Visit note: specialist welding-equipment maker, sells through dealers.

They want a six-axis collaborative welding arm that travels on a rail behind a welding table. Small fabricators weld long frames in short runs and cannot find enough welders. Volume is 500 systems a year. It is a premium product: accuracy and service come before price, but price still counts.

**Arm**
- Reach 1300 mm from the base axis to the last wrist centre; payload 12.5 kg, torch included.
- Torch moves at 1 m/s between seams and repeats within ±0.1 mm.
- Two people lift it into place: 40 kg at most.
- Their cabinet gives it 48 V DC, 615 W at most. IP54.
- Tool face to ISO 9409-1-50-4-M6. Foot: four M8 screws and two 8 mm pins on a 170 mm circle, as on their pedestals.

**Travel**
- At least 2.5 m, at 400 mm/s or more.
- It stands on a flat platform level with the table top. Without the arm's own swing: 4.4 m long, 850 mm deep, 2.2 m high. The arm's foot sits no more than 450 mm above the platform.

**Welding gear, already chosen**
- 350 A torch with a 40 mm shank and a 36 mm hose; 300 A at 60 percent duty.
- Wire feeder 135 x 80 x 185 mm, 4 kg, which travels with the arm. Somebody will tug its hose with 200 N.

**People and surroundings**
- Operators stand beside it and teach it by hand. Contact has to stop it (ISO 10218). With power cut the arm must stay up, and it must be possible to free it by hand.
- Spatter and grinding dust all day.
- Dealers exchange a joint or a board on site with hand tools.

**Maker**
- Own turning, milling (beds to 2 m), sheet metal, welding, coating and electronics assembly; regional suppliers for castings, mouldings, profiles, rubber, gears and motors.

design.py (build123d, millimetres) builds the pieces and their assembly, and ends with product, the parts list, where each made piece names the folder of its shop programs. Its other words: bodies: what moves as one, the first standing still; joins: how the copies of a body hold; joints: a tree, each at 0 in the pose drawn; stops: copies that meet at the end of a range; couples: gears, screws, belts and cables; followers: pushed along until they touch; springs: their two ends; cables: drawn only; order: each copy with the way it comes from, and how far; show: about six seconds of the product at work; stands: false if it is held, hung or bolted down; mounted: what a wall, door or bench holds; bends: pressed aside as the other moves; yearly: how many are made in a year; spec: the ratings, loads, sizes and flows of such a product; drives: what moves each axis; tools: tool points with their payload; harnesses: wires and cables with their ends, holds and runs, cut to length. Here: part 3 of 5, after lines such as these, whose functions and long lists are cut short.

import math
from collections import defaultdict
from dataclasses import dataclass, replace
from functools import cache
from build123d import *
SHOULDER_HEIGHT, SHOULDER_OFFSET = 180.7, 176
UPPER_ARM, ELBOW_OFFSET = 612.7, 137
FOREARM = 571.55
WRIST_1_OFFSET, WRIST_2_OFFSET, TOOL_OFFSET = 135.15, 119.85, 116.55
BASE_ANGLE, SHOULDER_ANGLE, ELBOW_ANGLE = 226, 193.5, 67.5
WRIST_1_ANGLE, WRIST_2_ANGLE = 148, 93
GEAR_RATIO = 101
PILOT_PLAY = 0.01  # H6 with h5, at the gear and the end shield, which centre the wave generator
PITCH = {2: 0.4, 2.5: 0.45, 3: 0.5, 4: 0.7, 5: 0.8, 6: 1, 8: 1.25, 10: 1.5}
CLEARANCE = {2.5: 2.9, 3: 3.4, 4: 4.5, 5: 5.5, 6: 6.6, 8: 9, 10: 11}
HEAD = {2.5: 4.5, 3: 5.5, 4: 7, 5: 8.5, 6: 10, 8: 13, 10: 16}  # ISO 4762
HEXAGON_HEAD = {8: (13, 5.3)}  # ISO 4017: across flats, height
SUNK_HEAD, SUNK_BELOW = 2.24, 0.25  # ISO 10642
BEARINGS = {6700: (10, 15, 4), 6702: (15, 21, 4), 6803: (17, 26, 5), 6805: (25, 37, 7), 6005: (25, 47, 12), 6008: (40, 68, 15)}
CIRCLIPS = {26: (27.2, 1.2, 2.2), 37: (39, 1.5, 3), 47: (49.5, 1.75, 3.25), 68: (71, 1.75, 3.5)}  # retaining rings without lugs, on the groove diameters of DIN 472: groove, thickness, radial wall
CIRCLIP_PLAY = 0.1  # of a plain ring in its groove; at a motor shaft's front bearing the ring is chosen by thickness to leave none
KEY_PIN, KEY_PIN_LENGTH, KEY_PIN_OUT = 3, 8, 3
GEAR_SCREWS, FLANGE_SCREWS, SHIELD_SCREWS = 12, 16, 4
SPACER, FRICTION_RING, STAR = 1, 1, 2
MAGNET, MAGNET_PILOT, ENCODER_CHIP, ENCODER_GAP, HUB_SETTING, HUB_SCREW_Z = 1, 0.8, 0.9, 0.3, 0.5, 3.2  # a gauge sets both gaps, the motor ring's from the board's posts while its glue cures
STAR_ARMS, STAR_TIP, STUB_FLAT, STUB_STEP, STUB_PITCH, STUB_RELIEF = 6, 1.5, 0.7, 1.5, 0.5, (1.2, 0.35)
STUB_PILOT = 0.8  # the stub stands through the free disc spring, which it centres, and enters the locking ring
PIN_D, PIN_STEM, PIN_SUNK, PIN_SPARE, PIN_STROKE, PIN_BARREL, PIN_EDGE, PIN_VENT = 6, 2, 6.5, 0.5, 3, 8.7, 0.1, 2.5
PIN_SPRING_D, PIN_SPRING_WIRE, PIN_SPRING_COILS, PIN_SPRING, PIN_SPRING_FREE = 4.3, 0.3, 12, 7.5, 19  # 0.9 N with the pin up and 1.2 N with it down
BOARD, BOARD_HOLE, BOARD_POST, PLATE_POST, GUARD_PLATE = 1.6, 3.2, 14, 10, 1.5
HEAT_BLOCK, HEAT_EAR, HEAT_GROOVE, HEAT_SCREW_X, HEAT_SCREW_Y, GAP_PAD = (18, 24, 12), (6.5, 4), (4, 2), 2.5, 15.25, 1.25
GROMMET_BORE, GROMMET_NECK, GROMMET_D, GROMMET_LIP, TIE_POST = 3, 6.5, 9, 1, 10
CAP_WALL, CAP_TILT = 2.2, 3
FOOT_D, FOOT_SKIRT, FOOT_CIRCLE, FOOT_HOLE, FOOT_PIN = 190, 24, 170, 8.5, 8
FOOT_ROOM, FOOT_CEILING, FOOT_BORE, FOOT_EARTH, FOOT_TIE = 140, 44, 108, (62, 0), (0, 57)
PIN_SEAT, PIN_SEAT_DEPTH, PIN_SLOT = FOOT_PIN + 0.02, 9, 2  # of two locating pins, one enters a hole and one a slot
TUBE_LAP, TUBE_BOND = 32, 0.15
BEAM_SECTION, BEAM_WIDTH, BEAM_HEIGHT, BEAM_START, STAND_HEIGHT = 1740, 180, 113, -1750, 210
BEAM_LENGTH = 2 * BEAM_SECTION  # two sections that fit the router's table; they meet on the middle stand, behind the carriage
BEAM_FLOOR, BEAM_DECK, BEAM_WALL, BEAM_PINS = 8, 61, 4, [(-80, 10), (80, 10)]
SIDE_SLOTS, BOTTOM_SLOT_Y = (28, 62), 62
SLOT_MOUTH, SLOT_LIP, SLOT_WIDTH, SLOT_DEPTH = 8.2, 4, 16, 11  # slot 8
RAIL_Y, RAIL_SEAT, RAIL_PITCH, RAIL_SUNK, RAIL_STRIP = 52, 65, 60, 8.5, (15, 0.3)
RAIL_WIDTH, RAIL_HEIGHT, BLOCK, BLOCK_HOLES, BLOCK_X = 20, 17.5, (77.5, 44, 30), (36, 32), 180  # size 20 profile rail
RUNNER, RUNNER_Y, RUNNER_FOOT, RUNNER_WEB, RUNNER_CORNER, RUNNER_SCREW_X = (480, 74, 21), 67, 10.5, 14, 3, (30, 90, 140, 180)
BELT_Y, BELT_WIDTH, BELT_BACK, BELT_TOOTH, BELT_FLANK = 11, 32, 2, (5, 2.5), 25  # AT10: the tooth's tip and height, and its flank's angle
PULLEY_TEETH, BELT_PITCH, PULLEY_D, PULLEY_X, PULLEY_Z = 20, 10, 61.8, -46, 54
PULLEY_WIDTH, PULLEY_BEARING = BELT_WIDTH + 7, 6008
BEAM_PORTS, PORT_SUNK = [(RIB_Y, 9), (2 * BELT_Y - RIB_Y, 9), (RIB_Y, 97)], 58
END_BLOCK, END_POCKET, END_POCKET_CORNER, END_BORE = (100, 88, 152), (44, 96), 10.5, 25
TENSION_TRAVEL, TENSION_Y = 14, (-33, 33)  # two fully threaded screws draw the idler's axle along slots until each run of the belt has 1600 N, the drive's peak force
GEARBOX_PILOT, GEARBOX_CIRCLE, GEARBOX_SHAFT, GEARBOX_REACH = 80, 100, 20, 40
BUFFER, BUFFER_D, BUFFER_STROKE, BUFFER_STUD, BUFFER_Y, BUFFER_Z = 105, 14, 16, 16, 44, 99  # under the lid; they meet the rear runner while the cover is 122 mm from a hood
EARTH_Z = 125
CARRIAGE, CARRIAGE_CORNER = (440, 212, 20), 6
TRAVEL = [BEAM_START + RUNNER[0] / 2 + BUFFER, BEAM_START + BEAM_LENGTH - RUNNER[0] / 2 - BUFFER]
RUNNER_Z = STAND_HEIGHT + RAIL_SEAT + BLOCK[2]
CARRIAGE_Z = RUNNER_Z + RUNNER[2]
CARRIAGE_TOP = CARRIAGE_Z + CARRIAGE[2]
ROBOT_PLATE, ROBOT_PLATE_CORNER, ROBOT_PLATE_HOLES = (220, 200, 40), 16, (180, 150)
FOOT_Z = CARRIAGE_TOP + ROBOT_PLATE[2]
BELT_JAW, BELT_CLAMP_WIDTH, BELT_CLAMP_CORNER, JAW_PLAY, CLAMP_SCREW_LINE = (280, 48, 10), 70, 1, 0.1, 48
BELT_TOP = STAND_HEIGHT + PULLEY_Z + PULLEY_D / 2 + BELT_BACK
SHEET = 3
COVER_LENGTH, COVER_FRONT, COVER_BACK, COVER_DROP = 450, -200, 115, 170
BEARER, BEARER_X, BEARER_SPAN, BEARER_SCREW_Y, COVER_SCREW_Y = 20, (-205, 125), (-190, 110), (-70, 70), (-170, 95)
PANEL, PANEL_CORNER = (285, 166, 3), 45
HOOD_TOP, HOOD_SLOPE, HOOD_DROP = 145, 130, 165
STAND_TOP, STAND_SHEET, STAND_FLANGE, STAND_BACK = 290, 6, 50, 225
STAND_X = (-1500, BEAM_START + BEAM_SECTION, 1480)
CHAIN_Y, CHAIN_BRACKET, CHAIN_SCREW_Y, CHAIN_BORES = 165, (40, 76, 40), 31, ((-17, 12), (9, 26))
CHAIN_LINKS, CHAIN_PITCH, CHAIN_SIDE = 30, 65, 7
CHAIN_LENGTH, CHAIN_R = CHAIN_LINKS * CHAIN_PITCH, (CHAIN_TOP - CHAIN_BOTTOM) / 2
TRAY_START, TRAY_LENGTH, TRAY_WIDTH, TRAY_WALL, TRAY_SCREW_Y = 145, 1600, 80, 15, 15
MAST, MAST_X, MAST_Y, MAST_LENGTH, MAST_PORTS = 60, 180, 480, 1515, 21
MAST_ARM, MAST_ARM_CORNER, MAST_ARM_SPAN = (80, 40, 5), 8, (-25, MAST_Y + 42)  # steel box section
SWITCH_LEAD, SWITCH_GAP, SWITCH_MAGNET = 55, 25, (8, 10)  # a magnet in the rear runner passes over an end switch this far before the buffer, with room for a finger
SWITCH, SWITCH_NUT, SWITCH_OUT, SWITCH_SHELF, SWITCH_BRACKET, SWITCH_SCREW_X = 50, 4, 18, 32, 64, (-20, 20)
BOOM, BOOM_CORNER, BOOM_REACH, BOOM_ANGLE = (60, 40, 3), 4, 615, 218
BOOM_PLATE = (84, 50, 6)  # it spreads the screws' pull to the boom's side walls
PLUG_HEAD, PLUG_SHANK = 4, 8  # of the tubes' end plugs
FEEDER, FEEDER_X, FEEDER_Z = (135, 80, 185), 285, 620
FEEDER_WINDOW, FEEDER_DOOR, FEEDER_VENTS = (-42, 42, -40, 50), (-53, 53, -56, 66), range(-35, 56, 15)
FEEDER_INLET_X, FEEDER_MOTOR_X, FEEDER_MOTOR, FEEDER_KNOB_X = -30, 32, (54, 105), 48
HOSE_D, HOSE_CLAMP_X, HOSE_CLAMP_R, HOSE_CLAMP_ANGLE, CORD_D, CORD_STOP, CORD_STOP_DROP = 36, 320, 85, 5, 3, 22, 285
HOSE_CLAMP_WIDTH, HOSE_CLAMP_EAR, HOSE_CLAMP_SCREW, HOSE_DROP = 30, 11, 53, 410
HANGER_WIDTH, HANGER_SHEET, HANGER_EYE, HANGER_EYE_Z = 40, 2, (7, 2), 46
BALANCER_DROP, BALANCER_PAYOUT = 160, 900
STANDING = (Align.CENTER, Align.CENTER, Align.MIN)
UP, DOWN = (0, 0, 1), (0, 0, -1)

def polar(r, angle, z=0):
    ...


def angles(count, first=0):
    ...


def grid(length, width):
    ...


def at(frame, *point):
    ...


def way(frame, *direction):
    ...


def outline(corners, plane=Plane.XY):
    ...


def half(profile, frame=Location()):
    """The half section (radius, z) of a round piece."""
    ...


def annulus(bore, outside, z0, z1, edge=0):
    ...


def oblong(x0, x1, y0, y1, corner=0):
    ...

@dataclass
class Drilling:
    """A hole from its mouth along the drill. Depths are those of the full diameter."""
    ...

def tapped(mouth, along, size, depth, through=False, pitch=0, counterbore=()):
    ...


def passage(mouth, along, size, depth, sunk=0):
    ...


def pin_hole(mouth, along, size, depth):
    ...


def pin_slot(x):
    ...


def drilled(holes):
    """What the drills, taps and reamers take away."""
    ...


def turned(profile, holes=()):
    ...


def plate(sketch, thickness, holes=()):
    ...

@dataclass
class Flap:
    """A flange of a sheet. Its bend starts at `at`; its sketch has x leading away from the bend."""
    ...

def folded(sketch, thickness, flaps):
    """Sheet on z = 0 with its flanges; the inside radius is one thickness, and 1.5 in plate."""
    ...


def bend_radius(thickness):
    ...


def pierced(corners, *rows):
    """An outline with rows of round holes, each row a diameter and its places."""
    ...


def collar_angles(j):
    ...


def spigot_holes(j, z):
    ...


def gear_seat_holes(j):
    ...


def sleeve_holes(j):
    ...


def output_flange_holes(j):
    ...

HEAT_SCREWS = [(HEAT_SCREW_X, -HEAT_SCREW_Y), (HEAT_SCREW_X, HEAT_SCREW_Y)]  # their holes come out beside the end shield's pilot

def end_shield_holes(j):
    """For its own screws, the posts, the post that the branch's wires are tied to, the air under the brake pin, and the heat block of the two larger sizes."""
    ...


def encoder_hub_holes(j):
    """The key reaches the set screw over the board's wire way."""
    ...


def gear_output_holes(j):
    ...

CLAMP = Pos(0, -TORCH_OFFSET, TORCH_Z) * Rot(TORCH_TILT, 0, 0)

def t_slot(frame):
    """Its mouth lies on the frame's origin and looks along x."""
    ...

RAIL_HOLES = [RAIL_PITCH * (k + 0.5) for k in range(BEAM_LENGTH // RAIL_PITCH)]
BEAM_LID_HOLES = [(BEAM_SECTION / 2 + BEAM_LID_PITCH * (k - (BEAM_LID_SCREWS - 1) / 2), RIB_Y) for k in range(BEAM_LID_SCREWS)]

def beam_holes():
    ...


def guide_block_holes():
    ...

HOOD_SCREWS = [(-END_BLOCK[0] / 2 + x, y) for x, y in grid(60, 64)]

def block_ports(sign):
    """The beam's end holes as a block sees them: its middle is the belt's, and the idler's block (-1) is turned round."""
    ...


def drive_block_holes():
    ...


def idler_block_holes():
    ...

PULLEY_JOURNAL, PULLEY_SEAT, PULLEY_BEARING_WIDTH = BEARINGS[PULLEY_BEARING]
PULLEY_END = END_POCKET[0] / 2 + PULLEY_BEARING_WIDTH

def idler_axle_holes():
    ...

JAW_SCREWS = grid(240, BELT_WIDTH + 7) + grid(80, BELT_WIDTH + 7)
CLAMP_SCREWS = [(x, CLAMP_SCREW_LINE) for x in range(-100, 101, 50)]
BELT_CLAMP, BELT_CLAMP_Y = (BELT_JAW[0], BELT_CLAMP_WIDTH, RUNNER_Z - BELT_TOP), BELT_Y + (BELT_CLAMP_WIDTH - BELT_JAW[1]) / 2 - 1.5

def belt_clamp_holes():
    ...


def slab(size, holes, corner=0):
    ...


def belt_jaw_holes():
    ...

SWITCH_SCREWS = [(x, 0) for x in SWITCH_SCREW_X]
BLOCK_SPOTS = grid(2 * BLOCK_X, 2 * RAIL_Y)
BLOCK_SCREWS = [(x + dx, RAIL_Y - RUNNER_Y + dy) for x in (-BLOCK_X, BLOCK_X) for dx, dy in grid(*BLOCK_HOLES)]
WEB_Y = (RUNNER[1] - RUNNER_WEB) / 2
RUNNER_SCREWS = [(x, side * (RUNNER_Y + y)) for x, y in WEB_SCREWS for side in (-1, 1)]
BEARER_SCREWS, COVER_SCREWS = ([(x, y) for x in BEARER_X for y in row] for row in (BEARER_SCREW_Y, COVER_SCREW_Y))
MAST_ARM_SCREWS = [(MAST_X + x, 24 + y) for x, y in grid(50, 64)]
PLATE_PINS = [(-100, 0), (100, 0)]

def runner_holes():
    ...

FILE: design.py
def carriage_plate_holes():
    top = CARRIAGE[2]
    return ([passage((x, y, top), DOWN, 6, top, 7) for x, y in RUNNER_SCREWS]
            + [tapped((x, y, top), DOWN, 10, top, through=True) for x, y in grid(*ROBOT_PLATE_HOLES)] + [tapped((x, y, top), DOWN, 8, top, through=True) for x, y in MAST_ARM_SCREWS]
            + [tapped((x, y, top), DOWN, 6, 12) for x, y in BEARER_SCREWS] + [pin_hole((x, y, top), DOWN, FOOT_PIN, 8) for x, y in PLATE_PINS])


def make_carriage_plate():
    return slab(CARRIAGE, carriage_plate_holes(), CARRIAGE_CORNER)


def robot_plate_holes():
    top = ROBOT_PLATE[2]
    return ([passage((x, y, top), DOWN, 10, top, 12) for x, y in grid(*ROBOT_PLATE_HOLES)] + [tapped(polar(FOOT_CIRCLE / 2, a, top), DOWN, 8, 20) for a in angles(4, 45)]
            + [pin_hole(polar(FOOT_CIRCLE / 2, a, top), DOWN, FOOT_PIN, 8) for a in angles(2)] + [pin_hole((*PLATE_PINS[0], 0), UP, PIN_SEAT, PIN_SEAT_DEPTH)])


def make_robot_plate():
    with BuildPart() as piece:
        add(slab(ROBOT_PLATE, robot_plate_holes(), ROBOT_PLATE_CORNER))
        extrude(pin_slot(PLATE_PINS[1][0]), PIN_SEAT_DEPTH, dir=UP, mode=Mode.SUBTRACT)
    return piece.part


def cover_bearer_holes():
    return [replace(passage((0, y, BEARER), DOWN, 6, BEARER), countersink=SUNK_HEAD * 6 + 2 * SUNK_BELOW) for y in BEARER_SCREW_Y] + [tapped((0, y, BEARER), DOWN, 5, 11) for y in COVER_SCREW_Y]


def make_cover_bearer():
    return plate(outline(oblong(-BEARER / 2, BEARER / 2, *BEARER_SPAN)), BEARER, cover_bearer_holes())


def carriage_cover_sheet():
    """Its notches are open to the back, so that it slides off with the arm and the mast in place."""
    x, front, drop = COVER_LENGTH / 2 - 2 * SHEET, COVER_FRONT + 2 * SHEET, COVER_DROP - 2 * SHEET
    cheek, wide, deep = (front + 1, -BEAM_WIDTH / 2 - 6), ROBOT_PLATE[0] / 2 + 1.5, -ROBOT_PLATE[1] / 2 - 1.5
    notch = [(wide, COVER_BACK, -5), (wide, deep, -17), (-wide, deep, -17), (-wide, COVER_BACK, -5)]
    arm_x, arm_y = MAST_X - MAST_ARM[0] / 2 - 1.5, MAST_ARM_SPAN[0] - PLUG_HEAD - 1.5
    top = pierced([(-x, front), (x, front), (x, arm_y, -5), (arm_x, arm_y, -2), (arm_x, COVER_BACK, -5), *notch, (-x, COVER_BACK, -5)], (CLEARANCE[5], COVER_SCREWS))
    return top, SHEET, [flange((0, front), -90, (1 - x, x - 1), -90, drop), flange((x, 0), 0, cheek, -90, drop), flange((-x, 0), 180, (-cheek[1], -cheek[0]), -90, drop)]


def flange(start, heading, span, angle, length, *flaps, holes=()):
    return Flap(start, heading, span, angle, pierced(oblong(0, length, *span), *holes), flaps)


def make_carriage_cover():
    return folded(*carriage_cover_sheet())


def front_panel_sketch():
    return outline([(-PANEL[0] / 2, 0, 12), (PANEL[0] / 2, 0, 12), (PANEL[0] / 2, PANEL[1], PANEL_CORNER), (-PANEL[0] / 2, PANEL[1], PANEL_CORNER)])


def make_front_panel():
    return plate(front_panel_sketch(), PANEL[2])


def hood_sheet(front, back):
    run = HOOD_SLOPE * math.cos(math.radians(45))
    span, drop = (1 - back, -front - 1), HOOD_DROP - 2 * SHEET
    gable = [(0, 2), (drop, 2), (drop, HOOD_TOP + run), (run + 2, HOOD_TOP + run), (2, HOOD_TOP - 1), (0, HOOD_TOP - 1)]
    return pierced(oblong(-HOOD_TOP, -2, front, back), (CLEARANCE[5], HOOD_SCREWS)), SHEET, [
        flange((-HOOD_TOP, 0), 180, span, -45, HOOD_SLOPE, flange((HOOD_SLOPE, 0), 0, span, -45, drop - run)),
        Flap((0, back), 90, (2, HOOD_TOP - 1), -90, outline(gable)), Flap((0, front), -90, (1 - HOOD_TOP, -2), -90, outline([(x, -y) for x, y in reversed(gable)]))]


def make_hood(front, back):
    return folded(*hood_sheet(front, back))


STAND_BEND = STAND_SHEET + bend_radius(STAND_SHEET)
STAND_SCREWS = grid(220, 2 * BOTTOM_SLOT_Y)
STAND_HOLE_X = STAND_TOP / 2 + bend_radius(STAND_SHEET) + STAND_FLANGE - 20


def stand_sheet():
    x, y, leg = STAND_TOP / 2 - STAND_BEND, BEAM_WIDTH / 2, STAND_HEIGHT - 2 * STAND_BEND
    legs = []
    for side in (1, -1):
        span = tuple(sorted((-side * y, side * STAND_BACK)))
        sole = Flap((leg, 0), 0, (-y, y), 90, pierced(oblong(0, STAND_FLANGE, *span), (13, [(STAND_FLANGE - 20, -60), (STAND_FLANGE - 20, 60)])))
        legs.append(flange((side * x, 0), 90 - 90 * side, (-y, y), -90, leg, sole))
    return pierced(oblong(-x, x, -y, y), (CLEARANCE[8], STAND_SCREWS)), STAND_SHEET, legs


def stand_holes():
    return [tapped((x, CHAIN_Y + y, 2 * STAND_SHEET - STAND_HEIGHT), DOWN, size, STAND_SHEET, through=True) for size, apart in ((5, CHAIN_SCREW_Y), (4, TRAY_SCREW_Y)) for x, y in grid(2 * STAND_HOLE_X, 2 * apart)]


def make_stand():
    with BuildPart() as stand:
        add(folded(*stand_sheet()))
        add(drilled(stand_holes()), mode=Mode.SUBTRACT)
    return stand.part


def make_slot_nut():
    return slab((22, SLOT_WIDTH - 1, 5.5), [tapped((0, 0, 0), UP, 8, 5.5, through=True)])


CHAIN_ANCHOR = STAND_X[1] + STAND_HOLE_X
TRAY_SCREWS = [(STAND_X[2] + x - TRAY_START, y) for x, y in grid(2 * STAND_HOLE_X, 2 * TRAY_SCREW_Y)]
BRACKET_SCREWS = [(0, y, CHAIN_BRACKET[2] - 8.5) for y in (-CHAIN_SCREW_Y, CHAIN_SCREW_Y)]


def make_energy_chain():
    """From its fixed bracket out along x, round its bend and back to the carriage."""
    _, width, height = CHAIN_BRACKET
    lower = (CHAIN_LENGTH - math.pi * CHAIN_R + MAST_X - CHAIN_ANCHOR) / 2

    def link(run):
        bent = min(max(run - lower, 0), math.pi * CHAIN_R)
        return Pos(lower, 0, CHAIN_R) * Rot(0, -math.degrees(bent / CHAIN_R), 0) * Pos(run - lower - bent, 0, -CHAIN_R)

    with BuildPart() as chain:
        with BuildSketch(*[Plane.XZ.offset(side * (width - CHAIN_SIDE - 2) / 2) for side in (1, -1)]):
            for r, mode in ((CHAIN_R + height / 2, Mode.ADD), (CHAIN_R - height / 2, Mode.SUBTRACT)):
                with Locations((lower / 2 - CHAIN_R, CHAIN_R)):
                    SlotCenterToCenter(lower + 2 * CHAIN_R, 2 * r, mode=mode)
            add(outline([(0, -height), (0, CHAIN_R), (MAST_X - CHAIN_ANCHOR, CHAIN_R), (MAST_X - CHAIN_ANCHOR, 3 * CHAIN_R), (-4 * CHAIN_R, 3 * CHAIN_R), (-4 * CHAIN_R, -height)]), mode=Mode.SUBTRACT)
        extrude(amount=CHAIN_SIDE / 2, both=True)
        with Locations(*[link(CHAIN_PITCH * (k + 0.5)) * Pos(0, 0, side * (height / 2 - 2.5)) for k in range(CHAIN_LINKS) for side in (1, -1)]):
            Box(18, width - 4, 3)
        with Locations(*[link(CHAIN_PITCH * k) * Pos(0, side * (width / 2 - 1), 0) * Rot(90, 0, 0) for k in range(1, CHAIN_LINKS) for side in (1, -1)]):
            Cylinder(height / 2 - 3, 2)
    return chain.part


def make_chain_bracket():
    height = CHAIN_BRACKET[2]
    return slab(CHAIN_BRACKET, [passage((0, y, height), DOWN, 5, height, height - z) for _, y, z in BRACKET_SCREWS] + [Drilling((-30, y, height / 2), (1, 0, 0), d, 60, through=True) for y, d in CHAIN_BORES], 3)


def chain_tray_sheet():
    y = TRAY_WIDTH / 2
    floor = pierced(oblong(0, TRAY_LENGTH, -y, y), (CLEARANCE[5], [(CHAIN_ANCHOR - TRAY_START, side) for _, side, _ in BRACKET_SCREWS]))
    return floor, SHEET, [flange((0, y), 90, (-TRAY_LENGTH, 0), 90, TRAY_WALL), flange((0, -y), -90, (0, TRAY_LENGTH), 90, TRAY_WALL)]


def chain_tray_holes():
    """Countersunk, since the chain lies down on them."""
    return [replace(passage((x, y, SHEET), DOWN, 4, SHEET), countersink=SUNK_HEAD * 4) for x, y in TRAY_SCREWS]


def make_chain_tray():
    with BuildPart() as tray:
        add(folded(*chain_tray_sheet()))
        add(drilled(chain_tray_holes()), mode=Mode.SUBTRACT)
    return tray.part


# Mast

MAST_SPOTS = grid(2 * MAST_PORTS, 2 * MAST_PORTS)
MAST_Z = CARRIAGE_TOP + MAST_ARM[1]


def box_tube(size, corner, span, holes):
    """Along x, lying on z = 0."""
    width, height, wall = size
    with BuildPart() as tube:
        with BuildSketch(Plane.YZ.offset(span[0])):
            with Locations((0, height / 2)):
                RectangleRounded(width, height, corner)
                RectangleRounded(width - 2 * wall, height - 2 * wall, corner - wall, mode=Mode.SUBTRACT)
        extrude(amount=span[1] - span[0])
        add(drilled(holes), mode=Mode.SUBTRACT)
    return tube.part


def wall_holes(size, spots, lower=True):
    """For M8 screws in one wall of a box tube; their heads pass the other wall."""
    _, height, wall = size
    (near, inward), (far, back) = ((0, UP), (height, DOWN))[::1 if lower else -1]
    return [hole for x, y in spots for hole in (passage((x, y, near), inward, 8, wall), Drilling((x, y, far), back, HEAD[8] + 1, wall, through=True))]


def mast_arm_holes():
    return (wall_holes(MAST_ARM, [(y, MAST_X - x) for x, y in MAST_ARM_SCREWS]) + wall_holes(MAST_ARM, [(MAST_Y + x, y) for x, y in MAST_SPOTS], lower=False)
            + [tapped((CHAIN_Y + y, 0, 0), UP, 5, MAST_ARM[2], through=True) for _, y, _ in BRACKET_SCREWS])


def make_mast_arm():
    return box_tube(MAST_ARM, MAST_ARM_CORNER, MAST_ARM_SPAN, mast_arm_holes())


def mast_section():
    with BuildSketch() as section:
        RectangleRounded(MAST, MAST, 3)
        add([t_slot(Rot(0, 0, a) * Pos(MAST / 2, 0)) for a in angles(4)], mode=Mode.SUBTRACT)
        RectangleRounded(31, 31, 5, mode=Mode.SUBTRACT)
        with Locations(*MAST_SPOTS):
            Circle(3.4, mode=Mode.SUBTRACT)
    return section.sketch


def mast_holes():
    return [tapped((x, y, 0), UP, 8, 24) for x, y in MAST_SPOTS] + [tapped((x, x, MAST_LENGTH), DOWN, 8, 24) for x in (-MAST_PORTS, MAST_PORTS)]


def make_mast():
    return plate(mast_section(), MAST_LENGTH, mast_holes())


BOOM_SPAN = (-55, BOOM_REACH + 25)
BOOM_SCREWS = [*(at(Rot(0, 0, -BOOM_ANGLE), x, x, 0)[:2] for x in (-MAST_PORTS, MAST_PORTS)), (BOOM_REACH, 0)]


def boom_holes():
    return wall_holes(BOOM, BOOM_SCREWS)


def boom_plate_sketch():
    return pierced(oblong(-BOOM_PLATE[0] / 2, BOOM_PLATE[0] / 2, -BOOM_PLATE[1] / 2, BOOM_PLATE[1] / 2, -4), (CLEARANCE[8], BOOM_SCREWS[:2]))


def make_boom_plate():
    return plate(boom_plate_sketch(), BOOM_PLATE[2])


def make_tube_plug(size, corner):
    width, height, wall = size
    with BuildPart() as plug:
        extrude(outline(oblong(-width / 2, width / 2, 0, height, -corner), Plane.YZ), PLUG_HEAD, dir=(-1, 0, 0))
        extrude(outline(oblong(wall - width / 2, width / 2 - wall, wall, height - wall, wall - corner), Plane.YZ), PLUG_SHANK, dir=(1, 0, 0))
    return plug.part


def make_boom():
    return box_tube(BOOM, BOOM_CORNER, BOOM_SPAN, boom_holes())


def make_balancer():
    with BuildPart() as balancer:
        revolve(half(annulus(0, 120, -25, 25, -12), Pos(0, 0, -85) * Rot(90, 0, 0)), Axis((0, 0, -85), (0, 1, 0)))
        revolve(half(annulus(0, 22, -BALANCER_DROP, 0, 1)), Axis.Z)
        add(drilled([tapped((0, 0, 0), DOWN, 8, 24)]), mode=Mode.SUBTRACT)
    return balancer.part


FEEDER_SCREWS, FEEDER_SLOT_SCREWS = grid(90, 120), [(MAST_X - FEEDER_X, y) for y in (-55, 55)]


def feeder_plate_sketch():
    return pierced(oblong(MAST_X - FEEDER_X - MAST / 2, FEEDER[0] / 2 - 5, -80, 80, -8), (CLEARANCE[6], FEEDER_SCREWS), (CLEARANCE[8], FEEDER_SLOT_SCREWS))


def make_feeder_plate():
    return plate(feeder_plate_sketch(), STAND_SHEET)


def feeder_end(x, side):
    """A place on its upper (1) or lower (-1) end, with z pointing out."""
    return Pos(x, side * FEEDER[2] / 2, FEEDER[1] / 2 - 4) * Rot(-90 * side, 0, 0)


FEEDER_PORTS = feeder_end(0, 1), feeder_end(FEEDER_INLET_X, -1)
FEEDER_MOTOR_SEAT, FEEDER_KNOB_SEAT = feeder_end(FEEDER_MOTOR_X, -1), feeder_end(FEEDER_KNOB_X, 1)

def feeder_holes():
    return [tapped((x, y, 0), UP, 6, 12) for x, y in FEEDER_SCREWS] + [tapped(at(seat, 0, 0, 0), way(seat, *DOWN), size, 18, pitch=1.5) for seat, size in zip((*FEEDER_PORTS, FEEDER_MOTOR_SEAT, FEEDER_KNOB_SEAT), (32, 32, 20, 10))]


def make_wire_feeder():
    """Its back lies on z = 0; the hoses join it at both ends of y."""
    width, depth, height = FEEDER
    with BuildPart() as feeder:
        extrude(outline(oblong(-width / 2, width / 2, -height / 2, height / 2, -14)), depth, dir=UP)
        fillet(feeder.edges().group_by(Axis.Z)[-1], 8)
        extrude(outline(oblong(*FEEDER_WINDOW, -8), Plane.XY.offset(depth)), 4, dir=DOWN, mode=Mode.SUBTRACT)
        with BuildSketch(Plane.XY.offset(depth)):
            add(outline(oblong(*FEEDER_DOOR, -10)))
            offset(amount=-1.5, mode=Mode.SUBTRACT)
        extrude(amount=-2, mode=Mode.SUBTRACT)
        with BuildSketch(Plane.YZ.offset(width / 2)):
            with Locations(*[(y, depth - 28) for y in FEEDER_VENTS]):
                SlotOverall(32, 8, rotation=90)
        extrude(amount=-6, mode=Mode.SUBTRACT)
        add(drilled(feeder_holes()), mode=Mode.SUBTRACT)
    return feeder.part


def make_feeder_window():
    return plate(outline(oblong(*FEEDER_WINDOW, -8)), 3)


def make_feeder_coupling():
    with BuildPart() as coupling:
        revolve(half([(0, -15), (16, -15), (16, 0), (34, 0), (34, 30, 3), (28, 30), (28, 110, -10), (HOSE_D / 2 + 3, 150), (0, 150)]), Axis.Z)
        with PolarLocations(36, 12, 15):
            Cylinder(4.5, 30, align=STANDING, mode=Mode.SUBTRACT)
        for z in (60, 75, 90):
            revolve(half(annulus(52, 58, z, z + 5)), Axis.Z, mode=Mode.SUBTRACT)
    return coupling.part


def make_feeder_motor():
    r, length = FEEDER_MOTOR[0] / 2, FEEDER_MOTOR[1]
    return turned([(0, -15), (10, -15), (10, 0), (r, 0, 1), (r, length - 20), (r - 2, length - 20), (r - 2, length, -4), (0, length)])


def make_feeder_knob():
    """It sets the pressure of the rollers."""
    return turned([(0, -15), (5, -15), (5, 0), (7, 0), (7, 16), (13, 16, 2), (13, 40, -5), (0, 40)])


def make_cord_stop():
    return turned([(CORD_D / 2, 0), (CORD_STOP / 2, 0, -8), (CORD_STOP / 2, CORD_STOP, -8), (CORD_D / 2, CORD_STOP)])


# Standard parts

def socketed(profile, size, top):
    with BuildPart() as screw:
        revolve(half(profile), Axis.Z)
        with BuildSketch(Plane.XY.offset(top)):
            RegularPolygon(size / 2, 6, major_radius=False)
        extrude(amount=-0.55 * size, mode=Mode.SUBTRACT)
    return screw.part


def make_cap_screw(d, length):
    return socketed([(0, -length), (d / 2, -length, 0.1 * d), (d / 2, 0), (HEAD[d] / 2, 0), (HEAD[d] / 2, d, 0.1 * d), (0, d)], 0.8 * d, d)


def make_countersunk_screw(d, length):
    return socketed([(0, -length), (d / 2, -length, 0.1 * d), (d / 2, (1 - SUNK_HEAD) * d / 2), (SUNK_HEAD * d / 2, 0), (0, 0)], 0.62 * d, 0)


def make_button_screw(d, length):
    return socketed([(0, -length), (d / 2, -length, 0.1 * d), (d / 2, 0), (0.95 * d, 0), (0.95 * d, 0.55 * d, -0.45 * d), (0, 0.55 * d)], 0.62 * d, 0.55 * d)


def make_hexagon_screw(d, length):
    """Threaded up to its head."""
    flats, height = HEXAGON_HEAD[d]
    with BuildPart() as screw:
        revolve(half([(0, -length), (d / 2, -length, 0.1 * d), (d / 2, 0), (0, 0)]), Axis.Z)
        with BuildSketch():
            RegularPolygon(flats / 2, 6, major_radius=False)
        extrude(amount=height)
        chamfer(screw.edges().group_by(Axis.Z)[-1], 0.1 * d)
    return screw.part


def make_set_screw(d, length):
    return socketed(annulus(0, d, -length, 0, 0.1 * d), d / 2, 0)


def make_dowel(d, length):
    return turned(annulus(0, d, 0, length, 0.1 * d))


def make_post(length):
    with BuildPart() as post:
        with BuildSketch():
            RegularPolygon(2.75, 6, major_radius=False)
        extrude(amount=length)
        revolve(half(annulus(0, 3, -post_stud(length), 0)), Axis.Z)
        revolve(half(annulus(0, 3, length - post_thread(length), length)), Axis.Z, mode=Mode.SUBTRACT)
    return post.part


def post_stud(length):
    return 4 if length < 8 else 5


def post_thread(length):
    return min(length - 0.5, 7)


def ball_track(number, gap):
    """Where the two rings of a bearing meet."""
    bore, outside, width = BEARINGS[number]
    r, ball = bore / 2 + 0.16 * (outside - bore) + gap, width / 4
    return [(r, 0), (r, width / 2 - ball), (r + ball, width / 2), (r, width / 2 + ball), (r, width)]


def make_inner_ring(number):
    bore, _, width = BEARINGS[number]
    return turned([(bore / 2, 0, 0.3), *ball_track(number, 0), (bore / 2, width, 0.3)])


def make_outer_ring(number):
    _, outside, width = BEARINGS[number]
    return turned([*ball_track(number, 0.04), (outside / 2, width, 0.3), (outside / 2, 0, 0.3)])


# The pieces

GREY, BLUE, SILVER, BLACK = "#8e8d8a paint", "#94c3e6 plastic", "aluminium", "#1d1d20 paint"
RUBBER, STEEL, BEIGE = "black rubber", "steel", "#c9c6bb paint"
ALLOY, CASTING, PROFILE, MILD_STEEL = "aluminium 6061-T6", "aluminium A356", "aluminium 6063-T6", "mild steel S235"  # the foundry delivers the castings aged to T6
pieces, places, bodies, joins = {}, defaultdict(list), defaultdict(list, rail=[]), []
joints, drives, couples, followers, stops, springs, bends, order, fitted = [], [], [], [], [], [], [], [], {}


def made(name, material, finish, holes=(), threads=(), **more):
    pieces[name] = {"folder": name.lower().replace(" ", "_"), "material": material, "finish": finish, **threaded(holes, threads), **more}
    return name


def bought(name, title, finish, material, grams, holes=(), threads=(), **more):
    pieces[name] = {"bought": title, "finish": finish, "material": material, "grams": grams, **threaded(holes, threads), **more}
    return name


def standard(name, title):
    pieces[name] = {"bought": title}
    return name


def thread(male, d, pitch, z0, z1):
    return {"male": male, "d": d, "pitch": pitch, "from": (0, 0, z0), "to": (0, 0, z1)}


def threaded(holes, threads):
    cut = [{"male": False, "d": h.thread, "pitch": h.pitch, "from": tuple(Vector(h.at) + Vector(h.along) * (h.counterbore[1] if h.counterbore else 0)), "to": tuple(Vector(h.at) + Vector(h.along) * h.thread_depth)}
           for h in holes if h.thread] + list(threads)
    return {"threads": cut} if cut else {}


def cap_screw(d, length):
    return standard(f"Cap screw M{d}x{length}", f"ISO4762 M{d}x{length}")


def countersunk_screw(d, length):
    return standard(f"Countersunk screw M{d}x{length}", f"ISO10642 M{d}x{length}")


def button_screw(d, length):
    return standard(f"Button screw M{d}x{length}", f"ISO7380 M{d}x{length}")


def dowel(d, length):
    return standard(f"Dowel {d}x{length}", f"ISO2338 {d}x{length}")


def circlip(name, seat, oversize=0):
    graded = ", chosen by thickness in steps of 0.04" if oversize else ""
    return bought(name, f"circlip without lugs for a bore, {seat} x {CIRCLIPS[seat][1] + oversize:g}{graded}", "blackened steel", "spring steel", round(math.prod(CIRCLIPS[seat]) / 47, 1), flexible=True)


def earth_stud():
    return bought("Earth stud", "earthing stud M6 with a toothed collar and a nut", "brass", "brass", 12, threads=[thread(True, 6, PITCH[6], 0, -10)])


def post(length):
    return bought(f"Post {length}", f"hexagon standoff M3 x {length}, male and female", "nickel", "brass", 0.2 * length,
                  threads=[thread(True, 3, 0.5, 0, -post_stud(length)), thread(False, 3, 0.5, length, length - post_thread(length))])


def fit(piece, place, body):
    """Sets a copy of a piece on a body, and gives the copy's name."""
    places[piece].append(place)
    copy = f"{piece}-{len(places[piece])}"
    bodies[body].append(copy)
    return copy


def put(copies, coming_from, travel):
    return {"put": [copies] if isinstance(copies, str) else list(copies), "from": coming_from, "travel": travel}


def group(name, steps):
    order.append({"group": name, "steps": steps})
    return f"@{name}"


def screws(piece, frame, spots, body, travel=40):
    """The step that puts screws in along the frame's z."""
    return put([fit(piece, frame * Pos(*spot), body) for spot in spots], way(frame, *UP), travel)


def bearing(number, place, fixed, turning):
    bore, outside, width = BEARINGS[number]
    title, grams = f"sealed ball bearing {number}-2RS, {bore} x {outside} x {width}", (outside**2 - bore**2) * width / 250
    return fit(bought(f"Outer ring {number}", title, STEEL, "steel", round(0.65 * grams)), place, fixed), fit(bought(f"Inner ring {number}", title, STEEL, "steel", round(0.35 * grams)), place, turning)


# Where the axes stand

FLIP, ALONG_X, ALONG_Y = Rot(180, 0, 0), Rot(0, 90, 0), Rot(-90, 0, 0)
FOOT = Pos(0, 0, FOOT_Z)
BASE = FOOT * Pos(0, 0, SHOULDER_HEIGHT) * Rot(0, 0, BASE_ANGLE)
SHOULDER = BASE * Pos(SHOULDER_OFFSET, 0, 0) * ALONG_X * Rot(0, 0, SHOULDER_ANGLE)
ELBOW = SHOULDER * Pos(UPPER_ARM, 0, 0) * Rot(0, 0, 180)
BEND = ELBOW * Pos(0, 0, -ELBOW_OFFSET) * Rot(0, 0, ELBOW_ANGLE)
WRIST_1_AXIS = BEND * Pos(FOREARM, 0, 0) * Rot(0, 180, 0)
WRIST_2_AXIS = WRIST_1_AXIS * Pos(0, 0, -WRIST_1_OFFSET) * Rot(0, 0, WRIST_1_ANGLE) * Rot(0, -90, 0)
WRIST_3_AXIS = WRIST_2_AXIS * Pos(0, 0, -WRIST_2_OFFSET) * Rot(0, 0, WRIST_2_ANGLE) * Rot(0, -90, 0)
TOOL = WRIST_3_AXIS * Pos(0, 0, -TOOL_OFFSET)
TORCH = TOOL * CLAMP
BEAM = Pos(BEAM_START, 0, STAND_HEIGHT)
DRIVE_END, IDLER_END = BEAM * Pos(0, BELT_Y, 0), BEAM * Pos(BEAM_LENGTH, BELT_Y, 0) * Rot(0, 0, 180)
BOOM_ROOT = Pos(MAST_X, MAST_Y, MAST_Z + MAST_LENGTH) * Rot(0, 0, BOOM_ANGLE)
FEEDER_BACK = Pos(FEEDER_X, MAST_Y + MAST / 2, FEEDER_Z) * Rot(90, 0, 0)
SWITCH_X = TRAVEL[0] + SWITCH_LEAD, TRAVEL[1] - SWITCH_LEAD
SWITCHES = [Pos(x, BEAM_WIDTH / 2 + SWITCH_OUT, RUNNER_Z - SWITCH_GAP) for x in SWITCH_X]
EARTH_STUD, FOOT_STUD = DRIVE_END * Pos(-END_BLOCK[0], 0, EARTH_Z) * Rot(0, -90, 0), FOOT * Pos(*FOOT_EARTH, FOOT_CEILING) * FLIP
HOSE_CLAMP = BEND * Pos(HOSE_CLAMP_X, 0, 0) * Rot(0, -90, 0) * Rot(0, 0, HOSE_CLAMP_ANGLE)
CORD_OUTLET, CORD_END, HOSE_APEX = (at(BOOM_ROOT, BOOM_REACH, 0, -drop) for drop in (BALANCER_DROP, HOSE_DROP - HANGER_EYE_Z - sum(HANGER_EYE), HOSE_DROP))

# Lasting and peak torque at the joint, speed; lasting and peak torque of the motor; grams of gear, stator and rotor
# The gears are of the high-torque series, whose limits are 281, 140 and 51 Nm for the mean torque and 433, 204 and 70 Nm for repeated peaks; they pass 75 percent of the motor's torque.
# The motors give 0.24, 0.155 and 0.155 Nm an amp, and so take 41 V of the 48 at full speed.
# The elbow's motor gives its lasting 2 Nm, 152 at the joint, with 15 kPa in an air gap 59 across and 24 long.
RATINGS = {"Large": (281, 330, 120, 3.8, 6, 2900, 1300, 400), "Medium": (140, 180, 180, 2, 3, 1300, 460, 330), "Small": (39, 54, 180, 0.55, 1.3, 570, 270, 60)}
TURNING_BRANCHES = "base", "wrist 2", "wrist 3"  # the wires in their branches are twisted by the neighbouring joint


def build_joint(name, j, frame, output, fixed, moving, housing_name):
    """Builds one joint aside. frame is its housing's place and output its flange's; fixed and moving are their bodies."""
    size, rotor, pin_body, plunger_body = j.size, f"{name} rotor", f"{name} brake", f"{name} plunger"
    shared = "Small" if size == "Small" else "Large"
    rated, peak, speed, motor_rated, motor_peak, gear_grams, stator_grams, rotor_grams = RATINGS[size]
    front, rear, far = way(frame, *DOWN), way(frame, *UP), j.crown + j.nose + 30
    level = lambda z: frame * Pos(0, 0, z)
    on_posts = [polar(j.post_r, a) for a in j.posts]

    housing = fit(made(housing_name, CASTING, GREY, gear_seat_holes(j) + sleeve_holes(j)), frame, fixed)
    front_bearing, rear_bearing = bearing(j.front_bearing, level(j.front_z), fixed, rotor), bearing(j.rear_bearing, level(j.rear_z), fixed, rotor)
    clip = fit(circlip(f"{size} circlip", j.front_d, CIRCLIP_PLAY), level(j.front_z - j.clip - CIRCLIP_PLAY), fixed)
    motor = f"frameless servo motor {j.stator_d} x {j.stator_length}, 48 V, {motor_rated} Nm, {motor_peak} Nm peak"
    stator = fit(bought(f"{size} stator", motor, "copper", "steel", stator_grams), frame, fixed)
    magnets = fit(bought(f"{size} rotor", motor, "blackened steel", "steel", rotor_grams), frame, rotor)
    shaft = fit(made(f"{size} motor shaft", "alloy steel 42CrMo4", STEEL, threads=[thread(True, j.lock_thread, STUB_PITCH, j.stub_end + STUB_RELIEF[0], j.shaft_end)]), frame, rotor)
    steps = [put(housing, UP, 50), put(front_bearing, front, far), put(clip, front, far), put(stator, rear, far),
             put(group(f"{name} shaft", [put(shaft, UP, 50), put(magnets, rear, far), put(rear_bearing, rear, far)]), rear, far),
             put(fit(bought(f"{shared} wave washer", f"wave spring washer for a {j.rear_d} mm bearing seat, 2 mm free", STEEL, "spring steel", 1, flexible=True), level(j.rear_z + j.rear_w), fixed), rear, far)]
    shield = fit(made(f"{size} end shield", ALLOY, SILVER, end_shield_holes(j)), frame, fixed)
    pin_seat = frame * Rot(0, 0, j.pin_angle) * Pos(j.pin_r, 0, j.shield_top - PIN_SUNK - PIN_SPARE)
    bush = fit(made("Pin bush", "phosphor bronze", "bronze"), pin_seat, fixed)
    steps += [put(group(f"{name} shield", [put(shield, UP, 50), put(bush, rear, 20)]), rear, far),
              screws(cap_screw(j.shield_screw, 12), level(j.shield_top), [polar(j.post_r, a) for a in angles(SHIELD_SCREWS, 45)], fixed, far)]
    tie_post = fit(post(TIE_POST), frame * Pos(*j.tie, j.shield_top), fixed) if name in TURNING_BRANCHES else None
    steps += [put(tie_post, rear, far)] if tie_post else []
    if size != "Small":
        block = fit(made("Heat block", ALLOY, SILVER), frame * j.bridge, fixed)
        pad = fit(bought("Gap pad", f"self-adhesive insulating thermal gap pad, 6 W/mK, {GAP_PAD} thick", "grey rubber", "silicone", 1.5), frame * j.bridge * Pos(0, 0, HEAT_BLOCK[2]), fixed)
        steps += [put(block, rear, far), screws(cap_screw(3, 8), frame * j.bridge * Pos(0, 0, HEAT_EAR[1]), HEAT_SCREWS, fixed, far), put(pad, rear, far)]
        joins.append([pad, block, "glue"])

    gear = f"strain wave reducer size {j.gear_size}, ratio 100, high-torque series, hollow, with crossed roller bearing"
    part = lambda title, share, place, body, holes=(): fit(bought(f"{size} {title}", gear, STEEL, "steel", round(share * gear_grams), holes), place, body)
    flexspline, generator = part("flexspline", 0.1, frame, fixed), part("wave generator", 0.13, frame, rotor)
    reducer = [flexspline, generator, part("roller outer ring", 0.39, frame, fixed), part("roller inner ring", 0.26, output, moving, gear_output_holes(j)), part("circular spline", 0.12, output, moving)]
    flange_copy = fit(made(f"{size} output flange", "aluminium 7075-T6", SILVER, output_flange_holes(j)), output, moving)
    seal = fit(bought(f"{shared} shaft seal", f"lip seal G {j.track} x {j.seal[0]} x {j.seal[1]}", RUBBER, "rubber NBR", 2), output * Pos(0, 0, j.face - j.seal[1]), moving)
    tube = fit(made(f"{size} cable tube", ALLOY, SILVER), output, moving)
    edge = fit(bought(f"{shared} edge bush", f"flanged plastic bush for a {j.tube[1]} mm hole", "black plastic", "PA6", round(j.tube[1] / 85, 2)), output * Pos(0, 0, j.mouth + j.cup), moving)
    key = fit(dowel(KEY_PIN, KEY_PIN_LENGTH), output * Pos(j.key_r, 0, j.mouth - KEY_PIN_OUT), moving)
    steps += [put(reducer, front, far), screws(cap_screw(j.screw, j.gear_screw_length), level(j.race) * FLIP, [polar(j.gear_circle / 2, a) for a in angles(GEAR_SCREWS, 15)], fixed, 70),
              put(group(f"{name} output", [put(flange_copy, UP, 50), put(seal, rear, 20), put(tube, rear, 20), put([edge, key], front, 20)]), front, far),
              screws(cap_screw(j.screw, j.ring_screw_length), output * Pos(0, 0, j.mouth + j.cup) * FLIP, [polar(j.ring_circle / 2, a) for a in angles(FLANGE_SCREWS)], moving, 50)]

    pin_spring = fit(made("Pin spring", "spring steel", STEEL), pin_seat, fixed)
    pin = fit(made("Brake pin", "alloy steel 42CrMo4", STEEL), pin_seat * Pos(0, 0, PIN_SPARE), pin_body)
    spacer, friction = made(f"{shared} brake spacer", "spring steel", STEEL), made(f"{shared} friction ring", "phosphor bronze", "bronze")
    stack = [(spacer, j.stack_z), (friction, j.stack_z + SPACER), (made(f"{shared} brake star", "spring steel", STEEL), j.star_z), (friction, j.star_z + STAR), (spacer, j.star_z + STAR + FRICTION_RING),
             (made(f"{size} brake spring", "spring steel", STEEL, flexible=True), j.spring_z - (j.spring[1] - j.spring[2]) / 2),
             (made(f"{shared} locking ring", "free-cutting steel 11SMnPb30", STEEL, threads=[thread(False, j.lock_thread, STUB_PITCH, STUB_PILOT, j.shaft_end - j.lock_z)]), j.lock_z)]
    stack = [fit(piece, level(z) * Rot(0, 0, j.pin_angle + 180 / STAR_ARMS if z == j.star_z else 0), rotor) for piece, z in stack]
    ring = bought(f"{shared} magnet ring", f"two-track magnet ring {j.magnet_d} x {j.magnet_bore}, 32 and 31 pole pairs, for an absolute encoder {j.encoder}", "dark grey plastic", "steel", 3)
    motor_ring = fit(ring, level(j.magnet_z), rotor)
    steps += [put(copy, rear, far) for copy in (pin_spring, pin, *stack)]

    board = fit(made(f"{size} drive board", "FR4", "green"), level(j.board_z), fixed)
    coil_place, coil = frame * Rot(0, 0, j.pin_angle) * Pos(j.pin_r, 0, j.board_top), "push solenoid 12 V 1 W, conical pole, 3 mm stroke, with solder pins"
    solenoid = (fit(bought("Solenoid", coil, "zinc steel", "steel", 9), coil_place, fixed),
                fit(bought("Solenoid plunger", coil, STEEL, "steel", 0.7), coil_place, plunger_body))
    hub, output_ring = fit(made(f"{shared} encoder hub", ALLOY, SILVER, encoder_hub_holes(j)), level(j.encoder_z), moving), fit(ring, level(j.encoder_z - MAGNET), moving)
    guard = fit(made(f"{size} guard plate", "aluminium 5052-H32", SILVER), level(j.plate_z), fixed)
    guide = fit(made(f"{shared} wire guide", "acetal (POM)", "white plastic"), level(j.plate_z), fixed)
    steady = bearing(j.tube_bearing, level(j.tube_end - j.steady_w), fixed, moving)
    grommet = fit(bought("Grommet", f"slit rubber grommet {GROMMET_BORE} x {GROMMET_NECK}", RUBBER, "silicone", 0.2), level(j.grommet_z), fixed)
    steps += [screws(post(BOARD_POST), level(j.shield_top), on_posts, fixed, far), put(motor_ring, rear, far),
              put(group(f"{name} board", [put(board, UP, 50), put(solenoid, rear, 20)]), rear, far), screws(post(PLATE_POST), level(j.board_top), on_posts, fixed, far),
              put(group(f"{name} encoder", [put(hub, UP, 50), put(output_ring, front, 10)]), rear, far),
              screws(standard("Set screw M3x4", "ISO4026 M3x4"), level(j.encoder_z + HUB_SCREW_Z) * ALONG_X, [(0, 0, (j.tube_journal - PILOT_PLAY) / 2 + 4)], moving, j.r),
              put(group(f"{name} guard", [put(guard, UP, 50), put(guide, front, 20), {"put": [grommet], "in_place": "opened"}, put(steady, front, 20)]), rear, far),
              *(screws(post(length), level(j.plate_z + GUARD_PLATE), [spot], fixed) for length, spot in zip(j.cap_posts, on_posts))]

    joins.extend([[stator, housing, "glue"], [magnets, shaft, "glue"], [generator, shaft, "press"], [front_bearing[1], shaft, "press"], [rear_bearing[1], shaft, "press"], [seal, flange_copy, "press"],
                  [tube, flange_copy, "glue"], [key, flange_copy, "press"], [motor_ring, stack[-1], "glue"], [output_ring, hub, "glue"], [solenoid[0], board, "solder"],
                  [edge, tube, "press"], [bush, shield, "press"], [guide, guard, "press"], [steady[0], guide, "press"]])
    joints.extend([{"name": rotor, "type": "hinge", "on": fixed, "moves": rotor, "at": at(frame, 0, 0, 0), "axis": rear},
                   *({"name": body, "type": "slide", "on": fixed, "moves": body, "at": at(place, 0, 0, 0), "axis": rear, "range": [0, PIN_STROKE]} for body, place in ((plunger_body, coil_place), (pin_body, pin_seat)))])
    followers.append({"joint": pin_body, "between": [pin, solenoid[1]], "toward": 1})
    couples.append({"follows": rotor, "drive": name, "ratio": -GEAR_RATIO if size == "Large" else GEAR_RATIO, "between": [generator, flexspline if size == "Large" else reducer[-1]], "unit": True})
    drives.extend([{"joint": name, "by": [stator, magnets], "rated": rated, "peak": peak, "speed": speed, "brake": True}, {"joint": plunger_body, "by": solenoid, "rated": 1.5, "peak": 1.6, "speed": 150}])
    stops.extend([{"joint": plunger_body, "at": 0, "between": solenoid}, {"joint": pin_body, "at": PIN_STROKE, "between": [pin, solenoid[0]]}])
    springs.append({"copy": pin_spring, "from": [fixed, at(pin_seat, 0, 0, 0)], "to": [pin_body, at(pin_seat, 0, 0, PIN_SPRING)]})
    fitted[name] = {"housing": housing, "board": board, "stator": stator, "tie post": tie_post, "grommet": grommet}
    return group(f"{name} joint", steps)


def close_collar(j, collar, body):
    """The radial screws of a collar, and the band that is stretched over them."""
    for a in collar_angles(j):
        order.append(screws(countersunk_screw(j.screw, j.collar_screw_length), collar * Pos(0, 0, j.screw_z) * Rot(0, 0, a) * ALONG_X, [(0, 0, j.neck_r - SUNK_BELOW)], body, j.collar_screw_length + 1))
    order.append({"put": [fit(made(f"{j.size} band", "rubber NBR", RUBBER), collar, body)], "in_place": "opened"})  # a closed ring that waits, stretched, on the link, and is slid home


def close_cap(j, frame, body, housing):
    rear, gasket = way(frame, *UP), fit(made(f"{j.size} gasket", "foam", RUBBER), frame * j.opening, body)
    screw = bought("Sealing screw", "button head sealing screw M3 x 8 with a captive seal under its head", "stainless steel", "stainless steel", 0.6, threads=[thread(True, 3, PITCH[3], 0, -8)])
    joins.append([gasket, housing, "glue"])
    order.extend([put(gasket, rear, j.crown), put(fit(made(f"{j.size} cap", "PC-ABS", BLUE), frame, body), rear, j.crown),
                  screws(screw, frame, [polar(j.post_r, a, z + CAP_WALL) for a, z in j.wells], body)])


def build_tube(name, length, body, *ends):
    """A tube with its two bonded ends, which the jig clocks by their pin holes; each end is its name, its sizes and the collar that it enters."""
    _, (j, _, shown), collar = ends[0]
    tube = fit(made(name, ALLOY, SILVER), collar * Pos(0, 0, j.band + shown), body)
    steps, keys = [put(tube, UP, 50)], []
    for title, (j, _, _), collar in ends:
        end, key = fit(made(title, ALLOY, SILVER, spigot_holes(j, 0)), collar, body), fit(dowel(KEY_PIN, KEY_PIN_LENGTH), collar * Pos(j.key_r, 0, -KEY_PIN_OUT), body)
        joins.extend([[end, tube, "glue"], [key, end, "press"]])
        steps.append(put(end, way(collar, *DOWN), TUBE_LAP + 10))
        keys.append(put(key, way(collar, *DOWN), 20))
    return group(name.lower(), steps + keys)


def build_rail():
    sections = BEAM, BEAM * Pos(BEAM_SECTION, 0, 0)
    beams = [fit(made("Beam", PROFILE, SILVER, beam_holes()), section, "rail") for section in sections]
    pins = [fit(dowel(FOOT_PIN, 16), sections[1] * Pos(-8, y, z) * ALONG_X, "rail") for y, z in BEAM_PINS]
    joins.extend([pin, beams[0], "press"] for pin in pins)
    steps = [put(beams[0], UP, 50), put(pins, (1, 0, 0), 20), put(beams[1], (1, 0, 0), 20)]
    for x in STAND_X:
        steps.append(put([fit(slot_nut(), Pos(x + dx, y, STAND_HEIGHT + SLOT_LIP), "rail") for dx, y in STAND_SCREWS], (1, 0, 0), BEAM_LENGTH))
    for x in STAND_X:
        top = Pos(x, 0, STAND_HEIGHT - STAND_SHEET)
        steps += [put(fit(made("Stand", MILD_STEEL, BEIGE, stand_holes()), top, "rail"), DOWN, 30), screws(cap_screw(8, 16), top * FLIP, STAND_SCREWS, "rail", 25)]
    order.append(put(group("beam", steps), UP, 50))
    for place in SWITCHES:
        fix_end_switch(place)
    tray = Pos(TRAY_START, CHAIN_Y, STAND_SHEET)
    order.extend([put(fit(made("Chain tray", MILD_STEEL, BEIGE), tray, "rail"), UP, 50), screws(countersunk_screw(4, 8), tray * Pos(0, 0, SHEET), TRAY_SCREWS, "rail")])
    fix_chain_bracket(Pos(CHAIN_ANCHOR, CHAIN_Y, STAND_SHEET + SHEET), "rail")
    guide = "profile rail guide size 20 with cover strip, and ball blocks with steel scrapers and grease nipples"
    for y in (-RAIL_Y, RAIL_Y):
        seat = BEAM * Pos(0, y, RAIL_SEAT)
        rail, strip = fit(bought("Guide rail", guide, STEEL, "steel", 7680), seat, "rail"), fit(bought("Rail strip", guide, "stainless steel", "stainless steel", 125), seat, "rail")
        joins.append([strip, rail, "glue"])
        order.extend([put(rail, UP, 60), screws(cap_screw(5, 20), seat, [(x, 0, RAIL_HEIGHT - RAIL_SUNK) for x in RAIL_HOLES], "rail", 60), put(strip, UP, 40)])
    block = bought("Guide block", guide, STEEL, "steel", 300, guide_block_holes())
    order.append(put([fit(block, Pos(x, y, STAND_HEIGHT + RAIL_SEAT) * Rot(0, 0, 0 if x > 0 else 180), "carriage") for x, y in BLOCK_SPOTS], (1, 0, 0), BEAM_SECTION + CARRIAGE[0]))

    cheek, buffers = END_BLOCK[1] / 2, []
    drive_axis, idler_axis = (end * Pos(PULLEY_X, 0, PULLEY_Z) * ALONG_Y for end in (DRIVE_END, IDLER_END))
    unit = "servo motor 750 W with brake, encoder and planetary gearbox 20:1"
    motor = fit(bought("Rail gearmotor", unit, BLACK, "steel", 5400), drive_axis * Pos(0, 0, cheek), "rail")
    shaft = fit(bought("Gearmotor shaft", unit, STEEL, "steel", 300), drive_axis, "drive pulley")
    pulley = fit(bought("Drive pulley", f"timing pulley AT10, {PULLEY_TEETH} teeth, with two journals and a keyed bore", STEEL, "steel", 1000), drive_axis, "drive pulley")
    unit = "flanged belt idler with two ball bearings"
    idler = fit(bought("Idler hub", unit, STEEL, "steel", 220), idler_axis, "rail"), fit(bought("Idler pulley", unit, SILVER, "aluminium", 190), idler_axis, "idler")
    for name, end, sign in (("drive end", DRIVE_END, 1), ("idler end", IDLER_END, -1)):
        inward, back, front = way(end, 1, 0, 0), way(end, 0, 1, 0), way(end, 0, -1, 0)
        if end is DRIVE_END:
            near, far = (bearing(PULLEY_BEARING, drive_axis * Pos(0, 0, z), "rail", "drive pulley") for z in (-PULLEY_END, END_POCKET[0] / 2))
            joins.extend([inner, pulley, "press"] for _, inner in (near, far))
            steps = [put(fit(made("Drive block", ALLOY, SILVER, drive_block_holes()), end, "rail"), UP, 50),
                     put(group("pulley", [put(pulley, UP, 50), put(near, front, 20), put(far, back, 20)]), front, 100),
                     put(fit(circlip("Pulley circlip", PULLEY_SEAT), drive_axis * Pos(0, 0, -PULLEY_END - CIRCLIPS[PULLEY_SEAT][1]), "rail"), front, 20), put([motor, shaft], back, 70),
                     screws(cap_screw(6, 20), drive_axis, [polar(GEARBOX_CIRCLE / 2, a, cheek + 10) for a in angles(4, 45)], "rail", 25), screws(earth_stud(), EARTH_STUD, [(0, 0)], "rail")]
        else:
            steps = [put(fit(made("Idler block", ALLOY, SILVER, idler_block_holes()), end, "rail"), UP, 50), put(idler, inward, 90),
                     put(fit(made("Idler axle", "steel C45", STEEL, idler_axle_holes()), idler_axis, "rail"), back, 100),
                     screws(standard("Hexagon screw M8x70", "ISO4017 M8x70"), end * Pos(-END_BLOCK[0], 0, 0) * Rot(0, -90, 0), [(PULLEY_Z, y) for y in TENSION_Y], "rail", 80)]
        buffer = bought("Buffer", f"hydraulic safety shock absorber {BUFFER_D} x {BUFFER}, {BUFFER_STROKE} mm stroke, 50 J, with an M8 stud", "blackened steel", "steel", 90, threads=[thread(True, 8, PITCH[8], 0, -BUFFER_STUD)])
        buffers.append(fit(buffer, end * Pos(0, sign * (BUFFER_Y - BELT_Y), BUFFER_Z) * ALONG_X, "rail"))
        steps.append(put(buffers[-1], inward, 50))
        order.extend([put(group(name, steps), way(end, -1, 0, 0), BUFFER + 10),
                      screws(cap_screw(6, 60), end * Pos(PORT_SUNK - END_BLOCK[0], 0, 0) * Rot(0, -90, 0), [(z, y) for y, z in block_ports(sign)], "rail", 130)])

    jaw = fit(made("Belt jaw", ALLOY, SILVER, belt_jaw_holes()), Pos(0, BELT_Y, BELT_TOP - BELT_BACK - BELT_JAW[2]), "carriage")
    belt = fit(bought("Belt", f"toothed belt {BELT_WIDTH} AT10, steel corded", RUBBER, "TPU", 1370), DRIVE_END * Pos(BEAM_LENGTH / 2, 0, PULLEY_Z), "rail")
    clamp = fit(made("Belt clamp", ALLOY, SILVER, belt_clamp_holes()), Pos(0, BELT_CLAMP_Y, BELT_TOP), "carriage")
    order.extend([put(jaw, UP, 40), {"put": [belt], "in_place": "threaded"}, put(clamp, UP, 40), screws(countersunk_screw(4, 20), Pos(0, BELT_Y, RUNNER_Z - SUNK_BELOW), JAW_SCREWS, "carriage")])
    runners, rear_web = [], Pos(0, RUNNER_Y + WEB_Y, RUNNER_Z)
    magnet = fit(bought("Switch magnet", "neodymium rod magnet {} x {}".format(*SWITCH_MAGNET), "nickel", "steel", 3.8), rear_web, "carriage")
    for a in angles(2):
        place = Rot(0, 0, a) * Pos(0, RUNNER_Y, RUNNER_Z)
        runners.append(fit(made("Runner", ALLOY, SILVER, runner_holes()), place, "carriage"))
        order.extend([put(runners[-1], UP, 40), screws(cap_screw(5, 12), place * Pos(0, 0, RUNNER_FOOT - 5), BLOCK_SCREWS, "carriage")])
    order.extend([screws(cap_screw(6, 12), Pos(0, 0, RUNNER_Z + RUNNER_FOOT - 6.5), CLAMP_SCREWS, "carriage"), put(magnet, DOWN, 20)])
    joins.append([magnet, runners[0], "glue"])
    lids = [fit(made("Beam lid", PROFILE, SILVER), section, "rail") for section in sections]
    lips = [fit(made("Lip seal", "TPU", RUBBER), place, "rail") for place in (sections[0], sections[0] * Pos(BEAM_LENGTH, 0, 0) * Rot(0, 0, 180))]
    joins.extend([lip, lid, "glue"] for lip in lips for lid in lids)
    bends.extend([lip, runner] for lip, runner in zip(lips, runners))
    order.extend([put(group("lids", [put(lids, UP, 50), put(lips, (1, 0, 0), BEAM_LENGTH + 10)]), UP, 40),
                  *(screws(countersunk_screw(5, 20), section * Pos(0, 0, BEAM_HEIGHT - SUNK_BELOW), BEAM_LID_HOLES, "rail") for section in sections)])
    carriage, top = fit(made("Carriage plate", ALLOY, SILVER, carriage_plate_holes()), Pos(0, 0, CARRIAGE_Z), "carriage"), Pos(0, 0, CARRIAGE_TOP)
    robot_plate = fit(made("Robot plate", ALLOY, BLACK, robot_plate_holes()), top, "carriage")
    lower_pins = [fit(dowel(FOOT_PIN, 16), top * Pos(x, y, -8), "carriage") for x, y in PLATE_PINS]
    upper_pins = [fit(dowel(FOOT_PIN, 16), FOOT * Pos(*polar(FOOT_CIRCLE / 2, a, -8)), "carriage") for a in angles(2)]
    joins.extend([[pin, carriage, "press"] for pin in lower_pins] + [[pin, robot_plate, "press"] for pin in upper_pins])
    order.extend([put(carriage, UP, 40), screws(cap_screw(6, 25), top * Pos(0, 0, -7), RUNNER_SCREWS, "carriage"),
                  put(lower_pins, UP, 20), put(robot_plate, UP, 40), screws(cap_screw(10, 45), FOOT * Pos(0, 0, -12), grid(*ROBOT_PLATE_HOLES), "carriage", 60), put(upper_pins, UP, 20)])

    # The carriage runs on its four ball blocks; only the energy chain bends with it, and that at the pins between its links
    joints.extend([{"name": "rail", "type": "slide", "on": "rail", "moves": "carriage", "at": (0, 0, CARRIAGE_Z), "axis": (1, 0, 0), "range": TRAVEL, "flexes": "Energy chain-1"},
                   {"name": "drive pulley", "type": "hinge", "on": "rail", "moves": "drive pulley", "at": at(drive_axis, 0, 0, 0), "axis": (0, 1, 0)},
                   {"name": "idler", "type": "hinge", "on": "rail", "moves": "idler", "at": at(idler_axis, 0, 0, 0), "axis": (0, 1, 0)}])
    stops.extend({"joint": "rail", "at": end, "between": [runners[0], buffer]} for end, buffer in zip(TRAVEL, buffers))
    couples.extend([{"follows": "drive pulley", "drive": "rail", "ratio": 360 / (PULLEY_TEETH * BELT_PITCH), "between": [pulley, clamp], "belt": belt},
                    {"follows": "idler", "drive": "drive pulley", "between": [idler[1], pulley], "belt": belt}])
    drives.append({"joint": "rail", "by": [motor, shaft], "rated": 1300, "peak": 1600, "speed": 500, "brake": True})


CHAIN = f"energy chain 76 x 40, R150, {CHAIN_LINKS} links, with end brackets that grip the cables"

def fix_chain_bracket(place, body):
    bracket = bought("Chain bracket", CHAIN, "black plastic", "PA6", 110)
    order.extend([put(fit(bracket, place, body), way(place, *UP), 30), screws(cap_screw(5, 40), place, BRACKET_SCREWS, body, 50)])


def fix_end_switch(place):
    """Its bracket is set along the beam's slot, and its gap by the two nuts."""
    back = Pos(place.position.X, BEAM_WIDTH / 2, STAND_HEIGHT + SIDE_SLOTS[0]) * Rot(0, 0, 180) * Rot(90, 0, 0)
    switch = bought("End switch", "bistable magnetic proximity switch M12 x 50, 24 V, 40 mm range, with lead", "nickel", "brass", 30, threads=[thread(True, 12, 1, 0, -SWITCH)])
    nut = bought("Switch nut", "thin nut M12 x 1", "nickel", "brass", 4, threads=[thread(False, 12, 1, 0, SWITCH_NUT)])
    upper, lower = (fit(nut, Pos(at(back, 0, y, SWITCH_OUT)), "rail") for y in (SWITCH_SHELF, SWITCH_SHELF - SHEET - SWITCH_NUT))
    switch = fit(switch, place, "rail")
    order.extend([put([fit(slot_nut(), back * FLIP * Pos(x, y, SLOT_LIP), "rail") for x, y in SWITCH_SCREWS], (1, 0, 0), BEAM_LENGTH),
                  put(fit(made("Switch bracket", MILD_STEEL, "zinc steel"), back, "rail"), way(back, *UP), 30), screws(cap_screw(8, 12), back * Pos(0, 0, SHEET), SWITCH_SCREWS, "rail"),
                  put(group(switch.lower(), [put(switch, UP, 50), put(lower, UP, SWITCH)]), DOWN, SWITCH), put(upper, UP, SWITCH)])


def slot_nut():
    return bought("Slot nut", "slot nut M8 for slot 8", "zinc steel", "steel", 12, threads=[thread(False, 8, 1.25, 0, 5.5)])
